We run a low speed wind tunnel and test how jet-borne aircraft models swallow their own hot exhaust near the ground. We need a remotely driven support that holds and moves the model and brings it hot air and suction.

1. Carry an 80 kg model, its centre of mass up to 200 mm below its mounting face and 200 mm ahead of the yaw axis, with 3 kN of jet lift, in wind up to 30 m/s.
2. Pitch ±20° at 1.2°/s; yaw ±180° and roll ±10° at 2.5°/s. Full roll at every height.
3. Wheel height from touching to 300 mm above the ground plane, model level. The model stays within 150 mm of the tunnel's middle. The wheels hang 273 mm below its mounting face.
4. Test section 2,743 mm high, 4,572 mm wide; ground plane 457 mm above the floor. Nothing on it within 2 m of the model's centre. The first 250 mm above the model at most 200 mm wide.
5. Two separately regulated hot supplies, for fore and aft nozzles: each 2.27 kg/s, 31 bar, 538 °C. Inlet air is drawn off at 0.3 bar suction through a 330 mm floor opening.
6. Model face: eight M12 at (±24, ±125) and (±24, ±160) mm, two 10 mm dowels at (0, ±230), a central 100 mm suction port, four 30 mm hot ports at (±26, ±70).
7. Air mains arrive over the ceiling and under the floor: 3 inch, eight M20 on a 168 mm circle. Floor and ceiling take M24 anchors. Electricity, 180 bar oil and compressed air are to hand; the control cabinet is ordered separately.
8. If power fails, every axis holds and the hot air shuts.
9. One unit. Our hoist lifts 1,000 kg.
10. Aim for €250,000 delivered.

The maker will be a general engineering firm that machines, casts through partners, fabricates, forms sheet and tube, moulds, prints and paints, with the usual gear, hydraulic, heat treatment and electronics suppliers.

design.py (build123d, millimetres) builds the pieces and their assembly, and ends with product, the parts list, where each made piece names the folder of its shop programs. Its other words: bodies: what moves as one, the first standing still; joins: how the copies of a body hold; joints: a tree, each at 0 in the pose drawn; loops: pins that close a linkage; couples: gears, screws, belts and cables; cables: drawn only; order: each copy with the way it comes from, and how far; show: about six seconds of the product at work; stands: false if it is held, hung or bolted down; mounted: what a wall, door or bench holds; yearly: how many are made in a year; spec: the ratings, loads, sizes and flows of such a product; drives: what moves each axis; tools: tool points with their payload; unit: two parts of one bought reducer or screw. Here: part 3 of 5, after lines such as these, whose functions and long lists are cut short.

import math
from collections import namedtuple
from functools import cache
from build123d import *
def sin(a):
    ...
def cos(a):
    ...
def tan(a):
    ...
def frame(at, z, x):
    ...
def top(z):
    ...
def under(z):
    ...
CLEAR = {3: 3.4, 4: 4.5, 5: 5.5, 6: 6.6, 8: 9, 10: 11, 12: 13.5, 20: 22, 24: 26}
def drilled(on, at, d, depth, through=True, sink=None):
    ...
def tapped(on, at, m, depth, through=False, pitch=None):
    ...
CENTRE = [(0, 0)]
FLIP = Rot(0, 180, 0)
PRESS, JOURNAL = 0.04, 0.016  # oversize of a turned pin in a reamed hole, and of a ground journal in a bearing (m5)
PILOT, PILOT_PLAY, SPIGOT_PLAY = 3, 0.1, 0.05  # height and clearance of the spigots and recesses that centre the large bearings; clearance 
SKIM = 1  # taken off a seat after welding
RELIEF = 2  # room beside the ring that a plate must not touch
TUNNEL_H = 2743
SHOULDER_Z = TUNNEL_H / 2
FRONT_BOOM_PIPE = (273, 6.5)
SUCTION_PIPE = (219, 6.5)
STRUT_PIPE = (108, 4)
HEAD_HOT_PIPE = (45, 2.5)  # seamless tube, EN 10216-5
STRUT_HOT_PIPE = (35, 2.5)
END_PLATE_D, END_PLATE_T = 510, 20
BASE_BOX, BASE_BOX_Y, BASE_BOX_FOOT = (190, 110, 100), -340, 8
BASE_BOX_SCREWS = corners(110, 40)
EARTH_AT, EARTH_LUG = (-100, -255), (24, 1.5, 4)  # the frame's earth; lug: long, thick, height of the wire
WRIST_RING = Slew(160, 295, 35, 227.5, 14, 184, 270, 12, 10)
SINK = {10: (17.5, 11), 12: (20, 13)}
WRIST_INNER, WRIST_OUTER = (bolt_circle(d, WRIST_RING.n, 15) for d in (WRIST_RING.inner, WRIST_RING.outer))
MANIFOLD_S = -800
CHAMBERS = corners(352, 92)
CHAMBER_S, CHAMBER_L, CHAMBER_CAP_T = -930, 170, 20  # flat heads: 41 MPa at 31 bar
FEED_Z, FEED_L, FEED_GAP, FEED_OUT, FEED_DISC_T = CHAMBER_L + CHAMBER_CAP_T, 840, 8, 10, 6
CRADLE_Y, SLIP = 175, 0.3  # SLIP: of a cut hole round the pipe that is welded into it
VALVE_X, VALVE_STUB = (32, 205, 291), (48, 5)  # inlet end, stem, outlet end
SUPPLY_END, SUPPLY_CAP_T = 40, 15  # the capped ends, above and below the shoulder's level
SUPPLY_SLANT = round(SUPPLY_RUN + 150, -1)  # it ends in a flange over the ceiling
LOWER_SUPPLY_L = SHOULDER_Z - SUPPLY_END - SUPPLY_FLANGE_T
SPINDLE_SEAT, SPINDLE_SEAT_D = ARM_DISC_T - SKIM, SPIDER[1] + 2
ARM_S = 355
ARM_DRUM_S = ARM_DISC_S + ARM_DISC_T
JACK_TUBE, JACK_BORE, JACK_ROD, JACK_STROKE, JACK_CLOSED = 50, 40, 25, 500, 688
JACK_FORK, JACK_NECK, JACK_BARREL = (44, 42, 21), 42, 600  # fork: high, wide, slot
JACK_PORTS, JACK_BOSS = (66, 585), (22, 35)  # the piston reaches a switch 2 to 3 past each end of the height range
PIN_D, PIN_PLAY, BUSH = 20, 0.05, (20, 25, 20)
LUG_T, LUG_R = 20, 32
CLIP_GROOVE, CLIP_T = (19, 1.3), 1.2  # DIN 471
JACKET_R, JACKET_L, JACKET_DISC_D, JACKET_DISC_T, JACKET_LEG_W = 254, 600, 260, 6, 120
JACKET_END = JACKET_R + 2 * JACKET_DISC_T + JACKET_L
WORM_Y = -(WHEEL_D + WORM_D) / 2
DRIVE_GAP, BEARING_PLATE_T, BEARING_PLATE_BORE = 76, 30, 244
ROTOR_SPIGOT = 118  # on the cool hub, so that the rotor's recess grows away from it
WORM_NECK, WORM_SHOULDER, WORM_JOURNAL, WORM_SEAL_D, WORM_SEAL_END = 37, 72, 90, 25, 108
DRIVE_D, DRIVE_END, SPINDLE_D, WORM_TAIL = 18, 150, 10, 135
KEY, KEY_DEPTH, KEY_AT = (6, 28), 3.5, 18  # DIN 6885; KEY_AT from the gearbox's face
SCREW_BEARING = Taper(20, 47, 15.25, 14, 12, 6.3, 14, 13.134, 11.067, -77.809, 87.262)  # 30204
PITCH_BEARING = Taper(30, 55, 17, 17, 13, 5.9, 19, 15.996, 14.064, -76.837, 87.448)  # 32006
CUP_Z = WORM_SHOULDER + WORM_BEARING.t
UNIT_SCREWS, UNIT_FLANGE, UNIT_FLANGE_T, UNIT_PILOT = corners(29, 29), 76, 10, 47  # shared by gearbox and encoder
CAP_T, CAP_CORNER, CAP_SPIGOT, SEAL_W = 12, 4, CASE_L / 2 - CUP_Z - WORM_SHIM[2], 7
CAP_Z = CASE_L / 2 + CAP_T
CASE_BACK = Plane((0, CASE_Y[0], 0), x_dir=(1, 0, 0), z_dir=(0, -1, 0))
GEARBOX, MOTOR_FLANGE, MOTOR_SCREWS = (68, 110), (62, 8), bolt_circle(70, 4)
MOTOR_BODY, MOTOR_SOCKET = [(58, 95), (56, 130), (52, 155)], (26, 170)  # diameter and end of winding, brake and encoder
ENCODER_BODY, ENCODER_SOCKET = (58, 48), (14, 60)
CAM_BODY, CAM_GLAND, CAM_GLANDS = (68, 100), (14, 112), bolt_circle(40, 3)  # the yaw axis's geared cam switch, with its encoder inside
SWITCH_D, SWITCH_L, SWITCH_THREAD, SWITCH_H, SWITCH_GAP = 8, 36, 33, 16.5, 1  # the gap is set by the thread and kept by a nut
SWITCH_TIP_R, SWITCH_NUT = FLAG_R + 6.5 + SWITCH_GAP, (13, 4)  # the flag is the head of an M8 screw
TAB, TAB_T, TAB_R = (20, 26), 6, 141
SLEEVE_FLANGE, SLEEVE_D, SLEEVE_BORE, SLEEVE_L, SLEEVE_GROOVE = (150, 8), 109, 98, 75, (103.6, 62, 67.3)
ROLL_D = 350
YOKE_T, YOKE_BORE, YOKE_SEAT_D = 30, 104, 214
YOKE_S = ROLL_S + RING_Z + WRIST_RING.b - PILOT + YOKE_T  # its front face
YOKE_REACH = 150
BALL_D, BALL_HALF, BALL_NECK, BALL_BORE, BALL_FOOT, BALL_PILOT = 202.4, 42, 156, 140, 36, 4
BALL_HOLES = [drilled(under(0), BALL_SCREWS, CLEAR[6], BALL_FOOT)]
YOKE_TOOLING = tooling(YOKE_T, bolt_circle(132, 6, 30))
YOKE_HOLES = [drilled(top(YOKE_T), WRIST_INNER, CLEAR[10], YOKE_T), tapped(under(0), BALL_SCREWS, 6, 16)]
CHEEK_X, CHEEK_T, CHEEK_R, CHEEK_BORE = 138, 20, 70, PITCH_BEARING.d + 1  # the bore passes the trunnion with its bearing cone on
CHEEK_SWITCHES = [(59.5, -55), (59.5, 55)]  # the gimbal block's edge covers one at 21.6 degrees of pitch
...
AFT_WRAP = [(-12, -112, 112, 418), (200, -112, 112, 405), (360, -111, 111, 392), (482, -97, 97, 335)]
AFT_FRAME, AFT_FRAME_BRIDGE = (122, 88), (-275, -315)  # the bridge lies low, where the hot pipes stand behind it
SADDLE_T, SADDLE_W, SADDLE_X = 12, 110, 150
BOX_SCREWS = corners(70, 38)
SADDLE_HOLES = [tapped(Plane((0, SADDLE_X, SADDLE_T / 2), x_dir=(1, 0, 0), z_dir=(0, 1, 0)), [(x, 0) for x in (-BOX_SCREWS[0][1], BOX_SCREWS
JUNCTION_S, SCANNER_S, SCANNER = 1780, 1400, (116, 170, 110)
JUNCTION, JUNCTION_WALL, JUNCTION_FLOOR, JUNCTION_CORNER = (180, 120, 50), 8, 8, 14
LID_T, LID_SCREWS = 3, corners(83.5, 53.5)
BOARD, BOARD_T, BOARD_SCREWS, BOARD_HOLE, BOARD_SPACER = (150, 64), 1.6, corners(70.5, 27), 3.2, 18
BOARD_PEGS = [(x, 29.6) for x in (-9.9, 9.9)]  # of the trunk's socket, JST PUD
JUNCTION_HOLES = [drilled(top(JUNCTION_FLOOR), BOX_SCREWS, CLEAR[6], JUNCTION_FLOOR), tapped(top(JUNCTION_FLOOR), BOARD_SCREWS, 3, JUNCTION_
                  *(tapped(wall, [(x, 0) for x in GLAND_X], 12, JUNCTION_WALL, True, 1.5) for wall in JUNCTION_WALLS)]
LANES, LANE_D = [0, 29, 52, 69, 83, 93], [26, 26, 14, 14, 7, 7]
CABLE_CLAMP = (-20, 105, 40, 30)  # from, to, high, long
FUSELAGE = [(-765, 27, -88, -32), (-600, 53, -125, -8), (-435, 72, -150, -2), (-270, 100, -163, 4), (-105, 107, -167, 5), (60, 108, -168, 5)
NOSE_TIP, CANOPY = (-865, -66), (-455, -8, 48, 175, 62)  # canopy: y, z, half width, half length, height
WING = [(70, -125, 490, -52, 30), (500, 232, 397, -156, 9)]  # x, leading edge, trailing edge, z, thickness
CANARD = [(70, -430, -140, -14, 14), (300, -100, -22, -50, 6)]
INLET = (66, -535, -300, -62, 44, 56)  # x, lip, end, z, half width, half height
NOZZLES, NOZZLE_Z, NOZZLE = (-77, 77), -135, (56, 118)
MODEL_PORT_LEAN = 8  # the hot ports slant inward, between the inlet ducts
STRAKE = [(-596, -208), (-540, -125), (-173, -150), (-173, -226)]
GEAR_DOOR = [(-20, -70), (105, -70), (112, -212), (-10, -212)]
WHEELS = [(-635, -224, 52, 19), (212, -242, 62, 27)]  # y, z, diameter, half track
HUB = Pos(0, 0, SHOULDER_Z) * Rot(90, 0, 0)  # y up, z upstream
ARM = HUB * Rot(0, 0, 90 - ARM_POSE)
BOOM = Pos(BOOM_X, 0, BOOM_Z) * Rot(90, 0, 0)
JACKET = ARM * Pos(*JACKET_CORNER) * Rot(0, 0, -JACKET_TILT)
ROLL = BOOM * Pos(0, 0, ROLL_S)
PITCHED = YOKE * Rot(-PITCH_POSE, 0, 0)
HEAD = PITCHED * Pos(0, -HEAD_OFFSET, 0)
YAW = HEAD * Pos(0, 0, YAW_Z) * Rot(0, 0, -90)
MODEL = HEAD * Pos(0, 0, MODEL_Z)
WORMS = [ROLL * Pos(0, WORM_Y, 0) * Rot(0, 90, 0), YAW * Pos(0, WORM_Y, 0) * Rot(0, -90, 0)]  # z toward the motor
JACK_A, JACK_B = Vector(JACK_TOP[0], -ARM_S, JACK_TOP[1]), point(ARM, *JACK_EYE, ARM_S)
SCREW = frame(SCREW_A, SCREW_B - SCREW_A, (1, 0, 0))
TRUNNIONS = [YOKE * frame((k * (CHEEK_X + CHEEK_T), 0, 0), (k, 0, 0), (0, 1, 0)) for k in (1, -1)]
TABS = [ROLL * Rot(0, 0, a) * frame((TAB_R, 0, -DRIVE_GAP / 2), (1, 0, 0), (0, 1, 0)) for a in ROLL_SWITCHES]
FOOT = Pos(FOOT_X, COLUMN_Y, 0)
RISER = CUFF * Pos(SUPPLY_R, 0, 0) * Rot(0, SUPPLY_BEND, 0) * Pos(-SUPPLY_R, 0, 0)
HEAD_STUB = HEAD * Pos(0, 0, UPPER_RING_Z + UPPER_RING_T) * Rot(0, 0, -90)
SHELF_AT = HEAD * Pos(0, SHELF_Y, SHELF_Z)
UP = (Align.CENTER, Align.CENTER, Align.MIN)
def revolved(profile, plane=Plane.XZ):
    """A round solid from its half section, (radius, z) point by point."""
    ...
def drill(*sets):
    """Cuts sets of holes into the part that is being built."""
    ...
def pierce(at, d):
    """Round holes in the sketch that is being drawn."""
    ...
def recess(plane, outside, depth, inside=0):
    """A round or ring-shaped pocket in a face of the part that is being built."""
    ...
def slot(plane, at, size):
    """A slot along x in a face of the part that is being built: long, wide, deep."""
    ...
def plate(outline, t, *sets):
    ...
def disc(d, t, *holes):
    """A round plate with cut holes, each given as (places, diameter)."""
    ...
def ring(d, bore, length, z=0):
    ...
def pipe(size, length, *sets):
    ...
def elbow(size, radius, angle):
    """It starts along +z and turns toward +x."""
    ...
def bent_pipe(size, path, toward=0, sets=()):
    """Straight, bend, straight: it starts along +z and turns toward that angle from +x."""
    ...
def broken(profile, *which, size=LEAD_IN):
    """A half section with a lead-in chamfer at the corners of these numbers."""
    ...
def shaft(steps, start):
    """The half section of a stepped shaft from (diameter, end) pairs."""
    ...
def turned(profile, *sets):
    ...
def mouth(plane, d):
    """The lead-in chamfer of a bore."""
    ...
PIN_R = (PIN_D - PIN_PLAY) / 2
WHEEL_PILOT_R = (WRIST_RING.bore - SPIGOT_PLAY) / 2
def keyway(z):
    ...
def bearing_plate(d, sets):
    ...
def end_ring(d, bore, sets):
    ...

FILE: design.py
def make_yoke_plate():
    with BuildPart() as part:
        add(ring(ROLL_D, YOKE_BORE, YOKE_T))
        drill(YOKE_TOOLING, *YOKE_HOLES)
        recess(top(YOKE_T), ROLL_D, PILOT, 2 * WHEEL_PILOT_R)
        recess(top(YOKE_T), ROLL_D, PILOT + RELIEF, YOKE_SEAT_D)
    return part.part


def cheek_blank(bore):
    with BuildSketch() as outline:
        Circle(CHEEK_R)
        Rectangle(YOKE_REACH, 2 * CHEEK_R, align=(Align.MIN, Align.CENTER))
        pierce(CENTRE, bore)
    return outline


def make_yoke_cheek():
    return plate(cheek_blank(CHEEK_BORE), CHEEK_T, *CHEEK_HOLES)


def lug_blank(shape, pin):
    with BuildSketch() as outline:
        Polygon(*shape, align=None)
        with Locations(pin):
            Circle(LUG_R)
    return outline


def make_screw_lug():
    return plate(lug_blank(SCREW_LUG, SCREW_PIN), LUG_T, *SCREW_LUG_HOLES)


def make_pitch_lever():
    return plate(lug_blank(LEVER, LEVER_PIN), LUG_T, *LEVER_HOLES)


BALL_END_R = math.sqrt((BALL_D / 2) ** 2 - BALL_HALF**2)
BALL_BACK = broken([(BALL_BORE / 2, YOKE_REACH + BALL_HALF), (BALL_BORE / 2, BALL_FOOT), (SLEEVE_BORE / 2, BALL_FOOT), (SLEEVE_BORE / 2, -BALL_PILOT), ((YOKE_BORE - SPIGOT_PLAY) / 2, -BALL_PILOT), ((YOKE_BORE - SPIGOT_PLAY) / 2, 0),
                    (BALL_NECK / 2, 0), (BALL_NECK / 2, YOKE_REACH - BALL_HALF), (BALL_END_R, YOKE_REACH - BALL_HALF)], 4)


def make_ball_spigot():
    with BuildPart() as part:
        with BuildSketch(Plane.XZ):
            with BuildLine():
                Polyline((BALL_END_R, YOKE_REACH + BALL_HALF), *BALL_BACK)
                ThreePointArc(BALL_BACK[-1], (BALL_D / 2, YOKE_REACH), (BALL_END_R, YOKE_REACH + BALL_HALF))
            make_face()
        revolve(axis=Axis.Z)
        drill(*BALL_HOLES)
    return part.part


def make_gimbal_block():
    with BuildPart() as part:
        with BuildSketch(top(GIMBAL_Z[0])):
            Rectangle(*GIMBAL)
            pierce(CENTRE, GIMBAL_BORE)
        extrude(amount=GIMBAL_Z[1] - GIMBAL_Z[0])
        recess(top(GIMBAL_GROOVE[1] / 2), *GIMBAL_GROOVE)
        mouth(under(GIMBAL_Z[0]), GIMBAL_BORE)
        for side in GIMBAL_SIDES:
            recess(side, PITCH_BEARING.d, GIMBAL_SEAT)
            recess(side, GIMBAL_RELIEF[0], GIMBAL_SEAT + GIMBAL_RELIEF[1])
            mouth(side, PITCH_BEARING.d)
        drill(GIMBAL_TOOLING, *GIMBAL_HOLES)
    return part.part


TRUNNION = broken([(TRUNNION_BORE / 2, TRUNNION_FLANGE[1]), (TRUNNION_FLANGE[0] / 2, TRUNNION_FLANGE[1]), (TRUNNION_FLANGE[0] / 2, 0), (TRUNNION_D / 2, 0), (TRUNNION_D / 2, -TRUNNION_BODY),
                   ((PITCH_BEARING.bore + JOURNAL) / 2, -TRUNNION_BODY), ((PITCH_BEARING.bore + JOURNAL) / 2, -TRUNNION_NOSE), (TRUNNION_BORE / 2, -TRUNNION_NOSE)], 1, 4, 6)
PIVOT = broken(shaft([(2 * PIN_R, 0), PIVOT_FLANGE], -PIVOT_L), 1, 4)


def make_trunnion():
    return turned(TRUNNION, *TRUNNION_HOLES)


def make_pivot_pin():
    return turned(PIVOT, *PIVOT_HOLES)


PITCH_SPINDLE = broken(shaft([(SPINDLE_D - BOND_GAP, PITCH_SPINDLE_L)], 0), 1, 2, size=0.8)


def make_pitch_spindle():
    return turned(PITCH_SPINDLE)


def bush_seats():
    for side in SCREW_SIDES:
        recess(side, BUSH[1], BUSH[2])
        mouth(side, BUSH[1])


def make_screw_housing():
    half = SCREW_CASE[2] / 2
    with BuildPart() as part:
        Box(*SCREW_CASE)
        recess(top(half), SCREW_WEB[0], SCREW_CASE[2])
        for face, depth in ((top(half), half - SCREW_WEB[2]), (under(-half), half + SCREW_WEB[1])):
            recess(face, SCREW_BEARING.d, depth)
            mouth(face, SCREW_BEARING.d)
        bush_seats()
        drill(*SCREW_CASE_HOLES)
    return part.part


def make_nut_block():
    with BuildPart() as part:
        Box(*NUT_BLOCK)
        recess(top(NUT_BLOCK[2] / 2), BALL_NUT[0], NUT_BLOCK[2])
        mouth(top(NUT_BLOCK[2] / 2), BALL_NUT[0])
        bush_seats()
        drill(*NUT_BLOCK_HOLES)
    return part.part


# ================================================================ head
def make_head_elbow():
    return elbow(SUCTION_PIPE, HEAD_ELBOW_R, 90)


def make_head_stub():
    return pipe(SUCTION_PIPE, HEAD_STUB_L, *HEAD_STUB_HOLES)


def make_upper_ring():
    with BuildSketch() as outline:
        Circle(CAGE_D / 2)
        Polygon(*RING_TAIL, *((-x, y) for x, y in RING_TAIL[::-1]), align=None)
        with Locations((STANCHION[0], STANCHION[1] - RING_EAR_W / 2)):
            RectangleRounded(RING_EAR_W, -STANCHION[1], 20, align=(Align.CENTER, Align.MIN))
        pierce(CENTRE, UPPER_RING_BORE)
        pierce(TALL_RODS + SHORT_RODS + [STANCHION], CLEAR[20])
        pierce([TAIL_WAY], TAIL_WAY_D)
        pierce(HOT_RISERS, UNION_THREAD[0] + 6)  # the hose ends slide here as the pipes grow, and draw out once their unions are undone
    return plate(outline, UPPER_RING_T)


def make_lower_ring():
    return bearing_plate(CAGE_D, LOWER_RING_HOLES)


def make_third_ring():
    return end_ring(THIRD_RING_D, THIRD_RING_BORE, [THIRD_RING_TOOLING, *THIRD_RING_HOLES])

def make_swivel_lug():
    with BuildSketch() as outline:
        with Locations((0, -SWIVEL_LUG_W / 2)):
            Rectangle(SWIVEL_LUG_W, SWIVEL_LUG_H + SWIVEL_LUG_W / 2, align=(Align.CENTER, Align.MIN))
        fillet(outline.vertices().group_by(Axis.Y)[0], 10)
    return plate(outline, LUG_T, *SWIVEL_LUG_HOLES)


def make_cover_spacer():
    return disc(WRIST_RING.d, SPACER_T, (CENTRE, BEARING_PLATE_BORE), (WRIST_OUTER, CLEAR[10]))


def make_duct_cover():
    with BuildSketch() as outline:
        Circle(WRIST_RING.d / 2)
        pierce(CENTRE, SLEEVE_D + 2)
        pierce(WRIST_OUTER, CLEAR[10])
    return plate(outline, DUCT_COVER_T, *DUCT_COVER_HOLES)


def make_bellows():
    """Formed from 1 mm stainless between two end rings; the upper ring has a spigot."""
    (root, crest), wall = (d / 2 for d in BELLOWS_D), 1
    step = (BELLOWS_L - 2 * BELLOWS_END) / BELLOWS_WAVES
    waves = [(r, BELLOWS_END + (k + f) * step) for k in range(BELLOWS_WAVES) for r, f in ((root, 0.08), (crest - 2, 0.25), (crest, 0.4), (crest, 0.6), (crest - 2, 0.75), (root, 0.92))]
    lining = [(r - wall, z + (0.5 - (z - BELLOWS_END) / step % 1) * 3) for r, z in waves]
    neck, foot, head = root - 4, BELLOWS_END, BELLOWS_L - BELLOWS_END
    return turned([(SLEEVE_FLANGE[0] / 2 + 0.3, 0), (crest, 0), (crest, foot - 4), (root, foot - 4), *waves, (root, head + 4), (crest, head + 4), (crest, BELLOWS_L), (UPPER_RING_BORE / 2 - 0.5, BELLOWS_L),
                   (UPPER_RING_BORE / 2 - 0.5, BELLOWS_L + 8), (neck, BELLOWS_L + 8), (neck, head), *lining[::-1], (neck, foot), (neck, 5), (SLEEVE_FLANGE[0] / 2 + 0.3, 5)])


def grooved(r, grooves):
    """The half section up a cylinder with grooves, each as (middle, floor diameter, width)."""
    return [p for z, floor, width in sorted(grooves) for p in ((r, z - width / 2), (floor / 2, z - width / 2), (floor / 2, z + width / 2), (r, z + width / 2))]


SWIVEL = broken([(SWIVEL_BORE / 2, SWIVEL_L - SWIVEL_LEAD[0]), (SWIVEL_BORE / 2 + SWIVEL_LEAD[0] * tan(SWIVEL_LEAD[1]), SWIVEL_L), (SWIVEL_D / 2, SWIVEL_L), (SWIVEL_D / 2, 0), (SWIVEL_BORE / 2, 0)], 2, 3, 4)
ROTOR_GROOVES = [*AIR_GROOVES, *((z, *RING_GROOVE) for z in RING_GROOVES)]
ROTOR_NECK_END, ROTOR_RECESS = ROTOR_L - ROTOR_FLANGE[1], ROTOR_L - PILOT - 0.5
ROTOR = broken([(ROTOR_D / 2, ROTOR_BODY), (ROTOR_NECK / 2, ROTOR_BODY), (ROTOR_NECK / 2, ROTOR_NECK_END), (ROTOR_FLANGE[0] / 2, ROTOR_NECK_END), (ROTOR_FLANGE[0] / 2, ROTOR_L), (ROTOR_SPIGOT / 2, ROTOR_L),
                (ROTOR_SPIGOT / 2, ROTOR_RECESS), (ROTOR_BORE / 2, ROTOR_RECESS), (ROTOR_BORE / 2, 0), (ROTOR_D / 2, 0), *grooved(ROTOR_D / 2, ROTOR_GROOVES)], 0, 4, 5, 9)


def make_swivel_housing():
    with BuildPart() as part:
        add(revolved(SWIVEL))
        split(bisect_by=SWIVEL_FACE, keep=Keep.BOTTOM)
        with BuildSketch(SWIVEL_FACE):
            with Locations(*((0, z) for z in SWIVEL_PORTS)):
                RectangleRounded(*SWIVEL_PORT)
        extrude(amount=-SWIVEL_PORT_DEPTH, mode=Mode.SUBTRACT)
        drill(SWIVEL_THREADS, *SWIVEL_HOLES)
    return part.part


def make_swivel_rotor():
    with BuildPart() as part:
        add(revolved(ROTOR))
        fillet(part.edges().filter_by(GeomType.CIRCLE).filter_by(lambda edge: math.isclose(2 * edge.radius, ROTOR_NECK)), ROTOR_FILLET)
        drill(*ROTOR_HOLES, *ROTOR_DOWEL_HOLES)
        for flat, width in AIR_FLATS:
            with BuildSketch(flat):
                Rectangle(ROTOR_D, width)
            extrude(amount=-AIR_FLAT_DEPTH, mode=Mode.SUBTRACT)
    return part.part


def make_port_flange():
    with BuildPart() as part:
        Box(*PORT_FLANGE, align=UP)
        recess(top(PORT_FLANGE[2]), PORT_BORE, PORT_FLANGE[2])
        recess(top(PORT_FLANGE[2]), *PORT_SOCKET)
        recess(under(0), *FLANGE_SEAL[1:])
        drill(*PORT_FLANGE_HOLES)
    return part.part


def make_fore_hot_pipe():
    return bent_pipe(HEAD_HOT_PIPE, HOT_PATHS[0])


def make_aft_hot_pipe():
    return bent_pipe(HEAD_HOT_PIPE, HOT_PATHS[1])


def wrap_sections(rows, lean, full):
    """Open outlines of a wrap's inner face, running a little past its rim. lean: how far the widest line lies forward; full: 1 is an ellipse, less is squarer."""
    def outline(x, y0, y1, deep):
        return [(x, (y0 + y1) / 2 - (y1 - y0) / 2 * math.copysign(abs(cos(t)) ** full, cos(t)), (deep + WRAP_PAST) * abs(sin(t)) ** full * (1 + lean * cos(t)) - WRAP_PAST) for t in range(0, 181, 30)]
    return [Edge.make_spline(outline(*row), [(0, 0, 1), (0, 0, -1)]) for row in rows]


FRONT_WRAP_SHAPE, AFT_WRAP_SHAPE = (FRONT_WRAP, FRONT_WRAP_LEAN, 1), (AFT_WRAP, 0, 0.7)


def wrap(shape, length):
    skin = Shell.make_loft([Wire([edge]) for edge in wrap_sections(*shape)]).faces()[0]
    with BuildPart() as part:
        add(Solid.thicken(skin if skin.normal_at(0.5, 0.5).Z > 0 else -skin, WRAP_T))
        Box(length, 4 * length, 2 * length, align=(Align.MIN, Align.CENTER, Align.MIN), mode=Mode.INTERSECT)
    return part.part


def make_near_front_wrap():
    return wrap(FRONT_WRAP_SHAPE, FRONT_WRAP_L)


def make_far_front_wrap():
    with BuildPart() as part:
        add(mirror(wrap(FRONT_WRAP_SHAPE, FRONT_WRAP_L), about=Plane.XZ, mode=Mode.PRIVATE))
    return part.part


def make_aft_wrap():
    return wrap(AFT_WRAP_SHAPE, AFT_WRAP_L)


def wrap_rim(floor):
    """Draws the rim that a front wrap is cemented to, in the head's middle plane: x aft, y up. It is open from the top down to this floor."""
    rows = [(FRONT_WRAP_Z - min(max(x, 0), FRONT_WRAP_L), y0, y1) for x, y0, y1, deep in FRONT_WRAP]
    front, rear = (SHELF_Y + k * (SHELF[1] / 2 + 5) for k in (-1, 1))
    Polygon(*((y0 - SPINE_RIM, z) for z, y0, y1 in rows), *((y1 + SPINE_RIM, z) for z, y0, y1 in rows[::-1]), align=None)
    Polygon((rows[0][1] + SPINE_RIM, rows[0][0]), (front, rows[1][0]), (front, floor), (rear, floor), (rear, rows[1][0] - 20), (rows[0][2] - SPINE_RIM, rows[0][0]), align=None, mode=Mode.SUBTRACT)


def make_wrap_spine():
    """Its jaw grips the upper ring."""
    jaw, ring_top = SPINE_GRIP, UPPER_RING_Z + UPPER_RING_T
    with BuildSketch() as outline:
        wrap_rim(SHELF_Z)
        Polygon((-CAGE_D / 2 - 70, ring_top + 2 * jaw[1]), (-CAGE_D / 2 - 70, UPPER_RING_Z - 2 * jaw[1]), (jaw[0], UPPER_RING_Z - jaw[1] / 2), (jaw[0], ring_top + jaw[1] / 2), align=None)
        with Locations((-CAGE_D / 2, UPPER_RING_Z)):
            Rectangle(CAGE_D / 2, UPPER_RING_T, align=(Align.MIN, Align.MIN), mode=Mode.SUBTRACT)
    return plate(outline, SPINE_T, *SPINE_HOLES)


def make_front_wrap_frame():
    with BuildSketch() as outline:
        wrap_rim(SHELF_Z - SHELF_T)
        pierce(WRAP_SCREWS, CLEAR[5])
    return plate(outline, WRAP_FRAME_T)


def make_wrap_shelf():
    with BuildSketch() as outline:
        RectangleRounded(*SHELF, 10)
    return plate(outline, SHELF_T, *SHELF_HOLES)


def make_aft_wrap_frame():
    """Across the head: y up from the upper ring's underside."""
    outer, inner = AFT_FRAME
    foot = AFT_WRAP_Z - AFT_WRAP_L - UPPER_RING_Z
    half = [(inner, AFT_FRAME_BRIDGE[0]), (inner, 0), (outer, 0), (outer, foot + 100), (outer - 12, foot), (inner, foot), (inner, AFT_FRAME_BRIDGE[1])]
    with BuildSketch() as outline:
        Polygon(*((-x, y) for x, y in half), *half[::-1], align=None)
    return plate(outline, AFT_FRAME_T)


def make_conduit_clamp():
    with BuildSketch() as outline:
        with Locations((0, CONDUIT_Y)):
            SlotOverall(CONDUIT_SLOT[0] + 14, CONDUIT_SLOT[1] + 14)
        reach = Vector(CONDUIT_X[0], CONDUIT_Y) - Vector(STANCHION)
        with Locations(Vector(STANCHION) + reach / 2):
            SlotCenterToCenter(reach.length, 40, rotation=math.degrees(math.atan2(reach.Y, reach.X)))
        with Locations((0, CONDUIT_Y)):
            SlotOverall(*CONDUIT_SLOT, mode=Mode.SUBTRACT)
        pierce([STANCHION], ROD_M + 1)
    return plate(outline, CONDUIT_CLAMP_T)


# ================================================================ strut
NOSE_POINT = (STRUT_NOSE_R * cos(NOSE_ANGLE), STRUT_NOSE - STRUT_NOSE_R * sin(NOSE_ANGLE))


def strut_line(end):
    return [NOSE_POINT, (STRUT_HALF, -STRUT_FLAT), (STRUT_HALF, STRUT_FLAT), (STRUT_HALF - (end - STRUT_FLAT) * tan(TAIL_ANGLE), end)]


def strut_blank(end, bore):
    with BuildSketch() as outline:
        Polygon(*strut_line(end), *((-x, y) for x, y in strut_line(end)[::-1]), align=None)
        fillet([v for v in outline.vertices() if abs(v.X) > STRUT_HALF - 1], FAIRING_BEND_R)
        with Locations((0, STRUT_NOSE)):
            Circle(STRUT_NOSE_R)
        pierce(CENTRE, bore)
    return outline


def make_strut_top():
    with BuildPart() as part:
        add(plate(strut_blank(STRUT_TAIL[1], ROTOR_BORE), STRUT_PLATE_T, STRUT_TOP_TOOLING, STRUT_DOWEL_HOLE, *STRUT_TOP_HOLES))
        recess(top(STRUT_PLATE_T), STRUT_SEAT_D, SKIM)
        slot(top(STRUT_SEAT), STRUT_DOWELS[1], STRUT_SLOT)
    return part.part


def make_strut_foot():
    return plate(strut_blank(STRUT_FOOT_Y, ROTOR_BORE), STRUT_PLATE_T, STRUT_FOOT_TOOLING, MODEL_DOWEL_HOLES, *STRUT_FOOT_HOLES)


def make_strut_duct():
    return pipe(STRUT_PIPE, STRUT_PIPE_L)


def make_strut_hot_pipe():
    return pipe(STRUT_HOT_PIPE, STRUT_TOP_Z)


def make_strut_nose():
    return ring(2 * STRUT_NOSE_R, 0, STRUT_PIPE_L)


FAIRING_ROWS = (STRUT_PLATE_T / 2, STRUT_TOP_Z + STRUT_PLATE_T / 2)


def fairing(side):
    """z up from the strut's foot."""
    line = [(side * x, y) for x, y in strut_line(STRUT_TAIL[1])]
    ways = [(side * cos(NOSE_ANGLE), -sin(NOSE_ANGLE)), (side, -tan(NOSE_ANGLE / 2)), (side, tan(TAIL_ANGLE / 2)), (side * cos(TAIL_ANGLE), sin(TAIL_ANGLE))]
    tail = flank(side, True)
    with BuildPart() as part:
        with BuildSketch() as section:
            Polygon(*[*line, *[(x + FAIRING_T * u, y + FAIRING_T * v) for (x, y), (u, v) in zip(line, ways)][::-1]][::-side], align=None)
            for r, x in ((FAIRING_BEND_R, STRUT_HALF), (FAIRING_BEND_R + FAIRING_T, STRUT_HALF + FAIRING_T)):
                fillet([v for v in section.vertices() if abs(abs(v.X) - x) < 1e-3 and abs(v.Y) < 2 * STRUT_FLAT], r)
        extrude(amount=STRUT_H, dir=(0, 0, 1))
        with BuildSketch(Plane(tail.origin - Vector(0, 0, tail.origin.Z), x_dir=tail.x_dir, z_dir=tail.z_dir * side)):
            Polygon((FOOT_FLANK, 0), (TAIL_FLANK + 1, 0), (TAIL_FLANK + 1, STRUT_H - FAIRING_NOTCH[0]), (TAIL_FLANK, STRUT_H - FAIRING_NOTCH[0]), (FOOT_FLANK, STRUT_H - FAIRING_NOTCH[1]), align=None)
        extrude(amount=2 * FAIRING_T, both=True, mode=Mode.SUBTRACT)
        for aft in (False, True):
            for z in FAIRING_ROWS:
                face = flank(side, aft).offset(FAIRING_T)
                drill(drilled(Plane(face.origin + Vector(0, 0, z - face.origin.Z), face.x_dir, face.z_dir), [(s, 0) for s in (TAIL_SCREWS if aft else NOSE_SCREWS)], CLEAR[5], FAIRING_T))
    return part.part


def make_near_fairing():
    return fairing(1)


def make_far_fairing():
    return fairing(-1)


def make_model_shim():
    with BuildSketch() as outline:
        RectangleRounded(*MODEL_SHIM, 30)
        Circle(ROTOR_BORE / 2 + 12)
        pierce(CENTRE, ROTOR_BORE)
        pierce(STRUT_HOT, PIPE_SEAL[1] + SLIP)
        pierce(MODEL_SCREWS, CLEAR[12])
        pierce(MODEL_DOWELS, CLEAR[10])
    return plate(outline, MODEL_SHIM_T)


# ================================================================ junction box
def make_box_saddle():
    with BuildSketch() as outline:
        Rectangle(SADDLE_W, SADDLE_X, align=(Align.CENTER, Align.MIN))
        pierce(CENTRE, FRONT_BOOM_PIPE[0] + SLIP)
    return plate(outline, SADDLE_T, *SADDLE_HOLES)


JUNCTION_ROOM = (JUNCTION[0] - 2 * JUNCTION_WALL, JUNCTION[1] - 2 * JUNCTION_WALL)


def make_junction_box():
    with BuildPart() as part:
        Box(*JUNCTION, align=UP)
        with BuildSketch(top(JUNCTION_FLOOR)):
            RectangleRounded(*JUNCTION_ROOM, JUNCTION_CORNER)
        extrude(amount=JUNCTION[2], mode=Mode.SUBTRACT)
        drill(*JUNCTION_HOLES)
    return part.part


def make_junction_lid():
    with BuildSketch() as outline:
        RectangleRounded(*JUNCTION[:2], 2)
        pierce(LID_SCREWS, CLEAR[4])
    return plate(outline, LID_T)


def make_limit_board():
    with BuildSketch() as outline:
        Rectangle(*BOARD)
        pierce(BOARD_SCREWS, BOARD_HOLE)
        pierce(BOARD_PEGS, 1.65)
    return plate(outline, BOARD_T)


# ================================================================ bought parts
SCREW_HEADS = {3: (5.5, 2.5), 4: (7, 3), 5: (8.5, 4), 6: (10, 5), 8: (13, 6), 10: (16, 8), 12: (18, 10)}  # ISO 4762: head, key


@cache
def make_screw(m, length):
    head, key = SCREW_HEADS[m]
    with BuildPart() as part:
        add(revolved(broken(shaft([(m, 0), (head, m)], -length), 1, 4, size=m / 10)))
        with BuildSketch(top(m)):
            RegularPolygon(key / 2, 6, major_radius=False)
        extrude(amount=-0.55 * m, mode=Mode.SUBTRACT)
    return part.part


def make_button_screw():
    with BuildPart() as part:
        add(revolved([(0, -10), (1.9, -10), (2.5, -9.4), (2.5, 0), (4.75, 0), (4.75, 0.4), (4.3, 1.1), (3.3, 2.1), (1.9, 2.75), (0, 2.75)]))
        with BuildSketch(top(2.75)):
            RegularPolygon(1.5, 6, major_radius=False)
        extrude(amount=-1.8, mode=Mode.SUBTRACT)
    return part.part


def make_rod_nut():
    with BuildPart() as part:
        with BuildSketch():
            RegularPolygon(15, 6, major_radius=False)
        extrude(amount=NUT_H)
        add(revolved([(ROD_M / 2, 0), (15, 0), (18, 2.4), (18, NUT_H - 2.4), (15, NUT_H), (ROD_M / 2, NUT_H)]), mode=Mode.INTERSECT)
    return part.part


def make_rod(length):
    return turned(broken(shaft([(ROD_M, 0)], -length), 1))


def make_dowel(d, length):
    return turned(broken(shaft([(d, length)], 0), 1, 2, size=d / 10))


def make_o_ring(bore, cord):
    with BuildPart() as part:
        Torus((bore + cord) / 2, cord / 2)
    return part.part


def make_piston_ring():
    """Drawn as it sits in the bore."""
    (wall, high), (lap, tip, between) = PISTON_RING, RING_LAP
    with BuildPart() as part:
        add(ring(SWIVEL_BORE, SWIVEL_BORE - 2 * wall, high))
        with BuildSketch(Plane.YZ):
            with Locations((0, high / 2)):
                Rectangle(lap, between)
            with Locations((-lap / 2, high / 4), (lap / 2, 3 * high / 4)):
                Rectangle(tip, high / 2 + between)
        extrude(amount=SWIVEL_BORE, mode=Mode.SUBTRACT)
    return part.part


def make_set_screw():
    m, length = SET_SCREW
    with BuildPart() as part:
        add(revolved(broken(shaft([(m, 0)], -length), 1, size=m / 10)))
        with BuildSketch():
            RegularPolygon(m / 4, 6, major_radius=False)
        extrude(amount=-0.65 * m, mode=Mode.SUBTRACT)
    return part.part


def make_hose_tail():
    m, pitch, length, high = AIR_TAIL
    with BuildPart() as part:
        add(revolved(shaft([(m, 1), (19, high)], -length)))
        with BuildSketch(top(1)):
            RegularPolygon(11, 6, major_radius=False)
        extrude(amount=7)
        recess(top(high), AIR_WAY_D - 2, high + length)
    return part.part


def make_bush():
    return turned(broken([(BUSH[0] / 2, 0), (BUSH[1] / 2, 0), (BUSH[1] / 2, BUSH[2]), (BUSH[0] / 2, BUSH[2])], 1, 2, size=0.4))


def make_circlip():
    with BuildSketch() as outline:
        with Locations((0, 0.5)):
            Circle(CLIP_GROOVE[0] / 2 + 2.1)
        with Locations((-3.8, -9), (3.8, -9)):
            RectangleRounded(4, 8, 1)
        pierce(CENTRE, CLIP_GROOVE[0])
        Rectangle(3.6, 20, align=(Align.CENTER, Align.MAX), mode=Mode.SUBTRACT)
        pierce([(-3.8, -11), (3.8, -11)], 2)
    return plate(outline, CLIP_T)


def make_key():
    with BuildPart() as part:
        with BuildSketch(Plane((DRIVE_D / 2 - KEY_DEPTH, 0, KEY_AT), x_dir=(0, 0, 1), z_dir=(1, 0, 0))):
            SlotOverall(KEY[1], KEY[0])
        extrude(amount=KEY[0])
    return part.part


def make_shaft_seal():
    lip = WORM_SEAL_D / 2
    return turned([(lip + 1, SEAL_W), (UNIT_PILOT / 2, SEAL_W), (UNIT_PILOT / 2, 0), (UNIT_PILOT / 2 - 2, 0), (UNIT_PILOT / 2 - 2, 5), (lip + 3, 5), (lip + 3, 1), (lip + 0.8, 1), (lip, 2.2)])


def slew_holes(size, places, tap):
    return tapped(top(size.b), places, size.m, size.b, True) if tap else drilled(top(size.b), places, CLEAR[size.m], size.b, sink=SINK[size.m])


def make_slew_outer(size, places):
    p, h, c = size.pitch / 2 + 0.25, size.roller * 0.707, size.b / 2
    return turned(broken([(p, 0), (size.d / 2, 0), (size.d / 2, size.b), (p, size.b), (p, c + h), (p + h, c), (p, c - h)], 1, 2, size=1), slew_holes(size, places, False))


def make_slew_inner(size, places, tap):
    """The row of crossed rollers is drawn as one ridge on this ring."""
    p, h, c = size.pitch / 2, size.roller * 0.707, size.b / 2
    return turned(broken([(size.bore / 2, size.b), (size.bore / 2, 0), (p - 0.25, 0), (p - 0.25, c - h), (p, c - h), (p + h, c), (p, c + h), (p - 0.25, c + h), (p - 0.25, size.b)], 0, 1, size=1), slew_holes(size, places, tap))


def make_taper_cup(size):
    slope = tan(size.angle)
    return turned(broken([(0.04 - size.apex * slope, 0), (size.d / 2, 0), (size.d / 2, size.c), (0.04 + (size.c - size.apex) * slope, size.c)], 1, size=0.7))


def make_taper_cone(size):
    """The inner ring with its rollers."""
    half = size.angle - size.lean
    slope, long = tan(size.lean - half), 0.68 * size.b
    low, high = size.t - 0.87 * size.b, size.t - 0.19 * size.b
    r_low, r_high = ((z - size.apex) * slope + 0.05 for z in (low, high))
    with BuildPart() as part:
        add(revolved([(size.bore / 2, size.t - size.b), (r_low + 0.12 * size.roller, size.t - size.b), (r_low + 0.12 * size.roller, low), (r_low, low), (r_high, high),
                      (r_high + 0.35 * size.roller, high), (r_high + 0.35 * size.roller, size.t), (size.bore / 2 + 0.7, size.t), (size.bore / 2, size.t - 0.7)]))
        with Locations(*[Rot(0, 0, 360 * k / size.n) * Pos(0, 0, size.apex) * Rot(0, size.lean, 0) * Pos(0, 0, size.s) for k in range(size.n)]):
            Cone((size.s - long / 2) * tan(half), (size.s + long / 2) * tan(half), long)
    return part.part


def unit_flange():
    with BuildSketch() as outline:
        RectangleRounded(UNIT_FLANGE, UNIT_FLANGE, 6)
        pierce(UNIT_SCREWS, CLEAR[6])
    return plate(outline, UNIT_FLANGE_T)


GEARBOX_HOLES = tapped(top(GEARBOX[1]), MOTOR_SCREWS, 5, 11)
GEARBOX_OUTPUT, GEARBOX_INPUT, MOTOR_SHAFT = (30, -2, 45), (26, 45.3, 105), (14, 30)


def make_gearbox_case():
    with BuildPart() as part:
        add(unit_flange())
        add(revolved(shaft([(UNIT_PILOT, 0), (GEARBOX[0], GEARBOX[1] - 16)], -PILOT)))
        with BuildSketch(top(GEARBOX[1] - 16)):
            RectangleRounded(MOTOR_FLANGE[0], MOTOR_FLANGE[0], 5, rotation=45)
        extrude(amount=16)
        add(revolved(shaft([(GEARBOX_OUTPUT[0] + 0.1, GEARBOX_OUTPUT[2] + 0.2), (GEARBOX_INPUT[0] + 0.1, GEARBOX[1] - PILOT), (50, GEARBOX[1])], -PILOT)), mode=Mode.SUBTRACT)
        drill(GEARBOX_HOLES)
    return part.part


def make_gearbox_output():
    d, start, end = GEARBOX_OUTPUT
    with BuildPart() as part:
        add(ring(d, DRIVE_D, end - start, start))
        Box(DRIVE_D / 2 + 2.8, KEY[0], 2 * end, align=(Align.MIN, Align.CENTER, Align.CENTER), mode=Mode.SUBTRACT)
    return part.part


def make_gearbox_input():
    d, start, end = GEARBOX_INPUT
    with BuildPart() as part:
        add(ring(d, 0, end - start, start))
        recess(top(end), MOTOR_SHAFT[0], MOTOR_SHAFT[1] - 3)
    return part.part


MOTOR_ROTOR = [(MOTOR_SHAFT[0], 16), (32, 84), (10, 104), (44, 110), (10, 138), (30, 141)]  # shaft, magnets, brake disc, encoder disc


def make_motor_stator():
    with BuildPart() as part:
        with BuildSketch():
            RectangleRounded(MOTOR_FLANGE[0], MOTOR_FLANGE[0], 5, rotation=45)
            pierce(MOTOR_SCREWS, CLEAR[5])
        extrude(amount=MOTOR_FLANGE[1])
        add(revolved(shaft([(50, 0), *MOTOR_BODY, MOTOR_SOCKET], -PILOT)))
        add(revolved(shaft([(d + (0.1 if d < 20 else 1), z + (0.5 if d > 20 else -0.5)) for d, z in MOTOR_ROTOR], -PILOT)), mode=Mode.SUBTRACT)
    return part.part


def make_motor_rotor():
    return turned(shaft(MOTOR_ROTOR, -MOTOR_SHAFT[1]))


def make_encoder_case():
    with BuildPart() as part:
        add(unit_flange())
        add(revolved(shaft([ENCODER_BODY, ENCODER_SOCKET], 0)))
        recess(under(0), 20.1, 32)
    return part.part


def make_cam_switch_case():
    with BuildPart() as part:
        add(unit_flange())
        Cylinder(CAM_BODY[0] / 2, CAM_BODY[1], align=UP)
        with Locations(*CAM_GLANDS):
            Cylinder(CAM_GLAND[0] / 2, CAM_GLAND[1], align=UP)
        recess(under(0), 20.1, 32)
    return part.part


def make_encoder_hub():
    return ring(20, SPINDLE_D, 30, 1)


def make_limit_switch():
    return turned(broken(shaft([(SWITCH_D, SWITCH_THREAD), (6.4, SWITCH_L)], 0), 1))


def hexagon(flats, high, bore=0):
    with BuildSketch() as outline:
        RegularPolygon(flats / 2, 6, major_radius=False)
        if bore:
            pierce(CENTRE, bore)
    return plate(outline, high)


def make_switch_nut():
    return hexagon(*SWITCH_NUT, SWITCH_D)


JACK_SWITCH_SEAT = JACK_BOSS[1] - JACK_BORE / 2 - SWITCH_GAP


def make_jack_switch():
    """It seals against the boss with its hexagon."""
    with BuildPart() as part:
        add(make_limit_switch())
        add(Pos(0, 0, JACK_SWITCH_SEAT) * hexagon(SWITCH_NUT[0], 8))
    return part.part


def make_grease_nipple():
    with BuildPart() as part:
        add(revolved([(0, -5.5), (3, -5.5), (3, 3), (2.2, 4), (2.2, 6.5), (3.25, 8), (2.25, 10.5), (0, 10.5)]))
        add(hexagon(7, 3))
    return part.part


def make_earth_lug():
    with BuildPart() as part:
        with BuildSketch():
            Circle(8)
            Rectangle(EARTH_LUG[0], 8, align=(Align.MIN, Align.CENTER))
            pierce(CENTRE, 8.4)
        extrude(amount=EARTH_LUG[1])
        with Locations((12, 0, EARTH_LUG[2])):
            Cylinder(EARTH_LUG[2] - 0.5, EARTH_LUG[0] - 12, rotation=(0, 90, 0), align=UP)
    return part.part


def make_washer(size):
    """Shims, washers, plain bushes and seal rings: bore, outside, height."""
    return ring(size[1], size[0], size[2])


def make_ball_screw():
    drive = -SCREW_CASE[2] / 2
    with BuildPart() as part:
        add(revolved(shaft([(DRIVE_D, drive + 6), (SCREW_BEARING.bore, LOCK_NUT_Z + 2), (SCREW_BEARING.bore + JOURNAL, SCREW_SHOULDER), (SCREW_D, SCREW_SHOULDER + SCREW_THREAD)], drive - DRIVE_END + CAP_Z)))
        keyway(drive - KEY_AT)
    return part.part


def make_ball_nut():
    d, t, flat = BALL_NUT_FLANGE
    with BuildPart() as part:
        with BuildSketch():
            Circle(d / 2)
            Rectangle(flat, d, mode=Mode.INTERSECT)
            pierce(BALL_NUT_SCREWS, CLEAR[6])
        extrude(amount=t)
        add(ring(BALL_NUT[0], 0, BALL_NUT[1] - t, t - BALL_NUT[1]))
        recess(top(t), SCREW_D, BALL_NUT[1])
    return part.part


def make_lock_nut():
    with BuildPart() as part:
        add(ring(LOCK_NUT[0], SCREW_BEARING.bore, LOCK_NUT[1]))
        with PolarLocations(LOCK_NUT[0] / 2, 4):
            Box(4, 4, LOCK_NUT[1], align=UP, mode=Mode.SUBTRACT)
    return part.part


def jack_fork(z, toward):
    high, wide, slot = JACK_FORK
    with BuildPart() as part:
        with BuildSketch(Plane.YZ):
            with Locations((0, z)):
                Circle(high / 2)
                with Locations((0, toward * JACK_NECK / 2)):
                    Rectangle(high, JACK_NECK)
            pierce([(0, z)], PIN_D)
        extrude(amount=wide / 2, both=True)
        with Locations((0, 0, z)):
            Box(slot, high, 2 * (JACK_NECK - 10), mode=Mode.SUBTRACT)
    return part.part


JACK_PISTON = (JACK_NECK + 16, 30)  # where it starts when closed, and its length
JACK_SWITCH_HOLES = tapped(Plane((-JACK_BOSS[1], 0, 0), x_dir=(0, -1, 0), z_dir=(-1, 0, 0)), [(0, z) for z in JACK_PORTS], SWITCH_D, JACK_BOSS[1] - JACK_BORE / 2 + 1, True, 1)


def make_jack_barrel():
    """Oil ports on the downstream side, seats for the end switches opposite."""
    end = JACK_NECK + JACK_BARREL - 10
    with BuildPart() as part:
        add(jack_fork(0, 1))
        add(ring(JACK_TUBE, 0, end - JACK_NECK, JACK_NECK))
        with Locations(*[(0, 0, z) for z in JACK_PORTS]):
            Cylinder(JACK_BOSS[0] / 2, 2 * JACK_BOSS[1], rotation=(0, 90, 0))
        add(revolved(shaft([(JACK_BORE, sum(JACK_PISTON) + JACK_STROKE), (JACK_ROD + 0.06, end)], JACK_PISTON[0])), mode=Mode.SUBTRACT)
        drill(JACK_SWITCH_HOLES)
    return part.part


def make_jack_rod():
    """From the rear pin, as it stands when closed."""
    with BuildPart() as part:
        add(jack_fork(JACK_CLOSED, -1))
        add(revolved(shaft([(JACK_BORE - 0.06, sum(JACK_PISTON)), (JACK_ROD, JACK_CLOSED - JACK_NECK)], JACK_PISTON[0])))
    return part.part

GLAND_SIZES = {12: (15, 5.5, 16.7, 22), 16: (19, 5.5, 21.2, 25)}  # across flats, neck, dome, height


def make_gland(m):
    flats, neck, dome, high = GLAND_SIZES[m]
    with BuildPart() as part:
        add(revolved([(0, -8), (m / 2, -8), (m / 2, neck), (dome / 2, neck), (dome / 2, high - 6), (0.475 * dome, high - 4.8), (0.36 * dome, high), (0, high)]))
        with BuildSketch():
            RegularPolygon(flats / 2, 6, major_radius=False)
        extrude(amount=3.5)
        recess(top(high), 0.6 * m, high + 8)
    return part.part


def make_cable_clamp():
    start, end, high, long = CABLE_CLAMP
    with BuildSketch() as outline:
        with Locations((start, 0)):
            RectangleRounded(end - start, high, 4, align=(Align.MIN, Align.CENTER))
        for lane, d in zip(LANES, LANE_D):
            pierce([(lane, 0)], d + 0.2)
    return plate(outline, long)


def make_conduit_grommet():
    with BuildPart() as part:
        for z, t, rim in ((0, CONDUIT_CLAMP_T, 0), (CONDUIT_CLAMP_T, 2, 8)):
            with BuildSketch(top(z)):
                SlotOverall(CONDUIT_SLOT[0] + rim, CONDUIT_SLOT[1] + rim)
                SlotOverall(CONDUIT_SLOT[0] - 4, CONDUIT_SLOT[1] - 4, mode=Mode.SUBTRACT)
            extrude(amount=t)
    return part.part


def make_board_spacer():
    return ring(6, 3.2, BOARD_SPACER)


def enclosure(size, foot, screws, m):
    """A sealed box on a flanged foot."""
    with BuildPart() as part:
        with BuildSketch():
            RectangleRounded(max(size[0], 2 * (screws[0][0] + 1.5 * m)), max(size[1], 2 * (screws[0][1] + 1.5 * m)), m)
            pierce(screws, CLEAR[m])
        extrude(amount=foot)
        with BuildSketch():
            RectangleRounded(*size[:2], 8)
        extrude(amount=size[2])
    return part.part


def make_connector_box():
    return enclosure(BASE_BOX, BASE_BOX_FOOT, BASE_BOX_SCREWS, 8)


def make_scanner_box():
    return enclosure(SCANNER, JUNCTION_FLOOR, BOX_SCREWS, 6)


def make_tube_box():
    return enclosure(TUBE_BOX, 4, SHELF_SCREWS, 5)


# ================================================================ the aircraft model, which the support only carries
MODEL_BELLY = 180
MODEL_HOLES = [drilled(under(-MODEL_BELLY), MODEL_SCREWS, CLEAR[12], MODEL_BELLY, sink=(SINK[12][0], MODEL_BELLY - MODEL_GRIP)), drilled(top(0), MODEL_DOWELS, 10.2, 16)]
MODEL_PORTS = [drilled(Plane(Pos(x, y) * Rot(0, math.copysign(MODEL_PORT_LEAN, x), 0)).offset(3), CENTRE, HOT_BORE, -NOZZLE_Z) for x, y in STRUT_HOT]


def panel(rows, side):
    """A wing or canard with a thin lens section."""
    return Solid.make_loft([Wire([Edge.make_three_point_arc((side * x, y0, z), (side * x, (y0 + y1) / 2, z + k * t / 2), (side * x, y1, z)) for k in (1, -1)]) for x, y0, y1, z, t in rows], ruled=True)


def body_section(y, half, low, high):
    """Elliptic at the nose, squarer where the body carries the wing."""
    full = 1 if y < INLET[1] else 0.55
    points = [(half * math.copysign(abs(cos(t)) ** full, cos(t)), y, (low + high) / 2 + (high - low) / 2 * math.copysign(abs(sin(t)) ** full, sin(t))) for t in range(15, 360, 30)]
    return Wire([Edge.make_spline(points, periodic=True, parameters=list(range(len(points) + 1)))])


def make_model_airframe():
    x, lip, end, z, wide, high = INLET
    with BuildPart() as part:
        add(Solid.make_loft([body_section(*row) for row in FUSELAGE]))
        for side in (1, -1):
            add(panel(WING, side))
            add(panel(CANARD, side))
            with BuildSketch(Plane.XZ.offset(-lip)):
                with Locations((side * x, z)):
                    Ellipse(wide, high)
            extrude(amount=lip - end)
            for outline, at, t in ((STRAKE, 30, 5), (GEAR_DOOR, 100, 14)):
                with BuildSketch(Plane.YZ.offset(side * at)):
                    Polygon(*outline, align=None)
                extrude(amount=t, dir=(side, 0, 0))
        for y, axle, d, track in WHEELS:
            with Locations((0, y, axle)):
                Cylinder(8, -axle - 90, align=UP)
                Cylinder(5, 2 * track + 20, rotation=(0, 90, 0))
        for y in NOZZLES:
            with Locations((0, y, NOZZLE_Z)):
                Cylinder(NOZZLE[0] / 2, 2 * NOZZLE[1], rotation=(0, 90, 0))
                Cylinder(NOZZLE[0] / 2 - 8, 2 * NOZZLE[1], rotation=(0, 90, 0), mode=Mode.SUBTRACT)
        Box(4 * wide + 2 * x, -4 * lip, 40, align=UP, mode=Mode.SUBTRACT)
        for side in (1, -1):
            with BuildSketch(Plane.XZ.offset(-lip + 1)):
                with Locations((side * (x + 16), z)):
                    Ellipse(wide - 23, high - 18)
            extrude(amount=-70, mode=Mode.SUBTRACT)
            with BuildSketch(Plane.XZ.offset(-lip - 60)):
                with Locations((side * (x - 8), z)):
                    Circle(22)
            extrude(amount=lip + 60, mode=Mode.SUBTRACT)
        recess(top(0), ROTOR_BORE, 90)
        drill(*MODEL_PORTS, *MODEL_HOLES)
    return part.part


def make_model_radome():
    y, half, low, high = FUSELAGE[0]
    with BuildPart() as part:
        for f, scale in ((0, 1), (0.5, 0.66), (0.85, 0.28), (1, 0.05)):
            with BuildSketch(Plane.XZ.offset(-y - f * (NOSE_TIP[0] - y))):
                with Locations((0, (low + high) / 2 + f * (NOSE_TIP[1] - (low + high) / 2))):
                    Ellipse(half * scale, (high - low) / 2 * scale)
        loft()
    return part.part


def make_model_canopy():
    y, z, wide, long, high = CANOPY
    with BuildPart() as part:
        for f in (-1, -0.8, -0.45, 0, 0.12):
            with BuildSketch(Plane.XZ.offset(-y - f * long)):
                with Locations((0, z - 12)):
                    Ellipse(wide * math.sqrt(1.03 - f * f), (high + 12) * math.sqrt(1.03 - f * f))
        loft()
        split(bisect_by=top(z - 22))
        add(model_airframe(), mode=Mode.SUBTRACT)
    return part.part


model_airframe = cache(make_model_airframe)


def make_model_wheel(d):
    with BuildPart() as part:
        Cylinder(d / 2, 20)
        fillet(part.edges().filter_by(GeomType.CIRCLE), 7)
        Cylinder(5, 20, mode=Mode.SUBTRACT)
    return part.part


# ================================================================ places of the copies
def at_z(place, z):
    return place * Pos(0, 0, z)


def screws(places, at, z=0):
    """Screws whose heads bear on the level z of each place and point down its axis."""
    return [place * Pos(x, y, z) for place in places for x, y in at]


def screws_up(places, at, z=0):
    return [place * FLIP for place in screws(places, at, z)]


def along_y(place, y, x=0, z=0, toward=(1, 0, 0)):
    return place * frame((x, y, z), (0, 1, 0), toward)


def across(place, x):
    """A plate that stands along the wind: its x runs aft, its y up."""
    return place * frame((x, 0, 0), (1, 0, 0), (0, 1, 0))


JOINTS = [ROLL, YAW]
CEILING = at_z(FOOT, TUNNEL_H) * Rot(180, 0, 0)
CHAMBERS_AT = [HUB * Pos(x, y, CHAMBER_S) * Rot(0, 0, 180 * (x > 0)) for x, y in CHAMBERS]
VALVES = [frame((math.copysign(VALVE_X[1], x), -MANIFOLD_S, SHOULDER_Z + y), (0, 0, y), (x, 0, 0)) for x, y in CHAMBERS]
FEED_JACKETS = [at_z(chamber, FEED_Z + FEED_GAP + FEED_DISC_T) for chamber in CHAMBERS_AT]
FITTINGS = [at_z(chamber, FEED_Z + FEED_L) for chamber in CHAMBERS_AT]
LOWER_SUPPLY = Pos(0, -MANIFOLD_S, SHOULDER_Z - SUPPLY_END) * Rot(180, 0, 0)
SUPPLY_FLANGES = [at_z(LOWER_SUPPLY, LOWER_SUPPLY_L), at_z(RISER, SUPPLY_SLANT)]
SPINDLE_HUB_AT = at_z(ARM, ARM_DRUM_S - SPINDLE_SEAT) * FLIP
CEILING_LUG = frame(JACK_A + Vector(0, LUG_T / 2, 0), (0, -1, 0), (1, 0, 0))
ARM_LUG_AT = at_z(ARM, ARM_S - LUG_T / 2)
JACK_PINS = [frame(pin - Vector(0, JACK_FORK[1] / 2, 0), (0, -1, 0), (1, 0, 0)) for pin in (JACK_A, JACK_B)]
JACKET_BENDS = [along_y(JACKET, -JACKET_R, toward=(0, 0, 1)), JACKET * frame((0, 0, JACKET_R), (0, 0, -1), (0, -1, 0))]
JACKET_RUNS = [along_y(JACKET, JACKET_DISC_T - JACKET_END), at_z(JACKET, JACKET_R + JACKET_DISC_T)]
WORM_ENDS = [end for worm in WORMS for end in (worm, worm * FLIP)]
WORM_BEARINGS = [at_z(end, CUP_Z) * FLIP for end in WORM_ENDS]
PITCH_BEARINGS = [at_z(trunnion, PITCH_CUP_X - CHEEK_X - CHEEK_T) for trunnion in TRUNNIONS]
SCREW_BEARINGS = [at_z(SCREW, SCREW_WEB[2]), at_z(SCREW, SCREW_WEB[1]) * FLIP]
SLEEVES = [at_z(ROLL, SKIM - DRIVE_GAP / 2), at_z(HEAD, DUCT_COVER_Z + DUCT_COVER_T + SLEEVE_FLANGE[1]) * FLIP]
YOKE_FACE = at_z(BOOM, YOKE_S)
GIMBAL_AT = PITCHED * Rot(90, 0, 0)
LUG_XS = (LEVER_X, -LEVER_X - LUG_T)
THIRD_RING_AT = at_z(YAW, THIRD_RING_Z - YAW_Z)
HOSE_TAIL_AT = THIRD_RING_AT * AIR_FACE.location
ROTOR_AT = at_z(HEAD, STRUT_Z)
SWIVEL_AT = at_z(HEAD, SWIVEL_Z) * Rot(0, 0, HOT_AZIMUTH)
SWIVEL_LUGS = [across(at_z(HEAD, SWIVEL_Z + SWIVEL_L / 2) * Rot(0, 0, a), SWIVEL_LUG_R) for a in SWIVEL_PIN_AZIMUTHS]
SET_SCREWS = [at_z(lug * SWIVEL_LUG_END.location, SET_SCREW[1] - (SWIVEL_LUG_W - SWIVEL_PIN[0]) / 2) for lug in SWIVEL_LUGS]
PORT_FLANGES = [across(at_z(SWIVEL_AT, z), SWIVEL_FLAT) for z in SWIVEL_PORTS]
HOT_TOPS = [HEAD * Rot(0, 0, HOT_AZIMUTH) * Pos(r, 0, HOT_TOP) * Rot(0, -HOT_LEAN, 0) for r in HOT_R]
HOSE_ENDS = [place * Rot(0, 0, a - HOT_AZIMUTH) for place, a in zip(HOT_TOPS, HOSE_END_TURN)]
STRUT = at_z(HEAD, STRUT_Z - STRUT_H)
STUB_GLAND = HEAD_STUB * HEAD_STUB_HOLES[0].on.location * Pos(*HEAD_STUB_HOLES[0].at[0])
RODS = TALL_RODS + SHORT_RODS
NUTS = [*(HEAD * Pos(x, y, z) for z in (LOWER_RING_Z, UPPER_RING_Z - NUT_H, UPPER_RING_Z + UPPER_RING_T) for x, y in RODS),
        *(HEAD * Pos(*STANCHION, z) for z in (UPPER_RING_Z - NUT_H, UPPER_RING_Z + UPPER_RING_T, CONDUIT_CLAMP_Z - NUT_H, CONDUIT_CLAMP_Z + CONDUIT_CLAMP_T))]
FAIRING_SCREWS = [at_z(STRUT, z) * flank(side, aft).location * Pos(s, 0, FAIRING_T)
                  for side in (1, -1) for aft in (False, True) for z in (0, STRUT_TOP_Z) for s in (TAIL_SCREWS if aft else NOSE_SCREWS)]
WRAP_FRAME_AT = across(HEAD, SPINE_T / 2)
SADDLES = [at_z(BOOM, s + k * BOX_SCREWS[0][0] - SADDLE_T / 2) * Rot(0, 0, 90) for s in (JUNCTION_S, SCANNER_S) for k in (-1, 1)]
SWITCH_NUTS = [*(tab * Pos(0, SWITCH_H, TAB_T) for tab in TABS), *screws(TRUNNIONS[1:], CHEEK_SWITCHES)]
NIPPLES = [joint * Pos(0, WORM_Y, 0) * CASE_BACK.location for joint in JOINTS]
EARTH = FOOT * Pos(*EARTH_AT, END_PLATE_T)
TUBE_BOX_AT = at_z(SHELF_AT, SHELF_T)
BOARD_Z = JUNCTION_FLOOR + BOARD_SPACER
WHEELS_AT = [[MODEL * Pos(k * track, y, z) * Rot(0, 90, 0) for k in (1, -1)] for y, z, d, track in WHEELS]
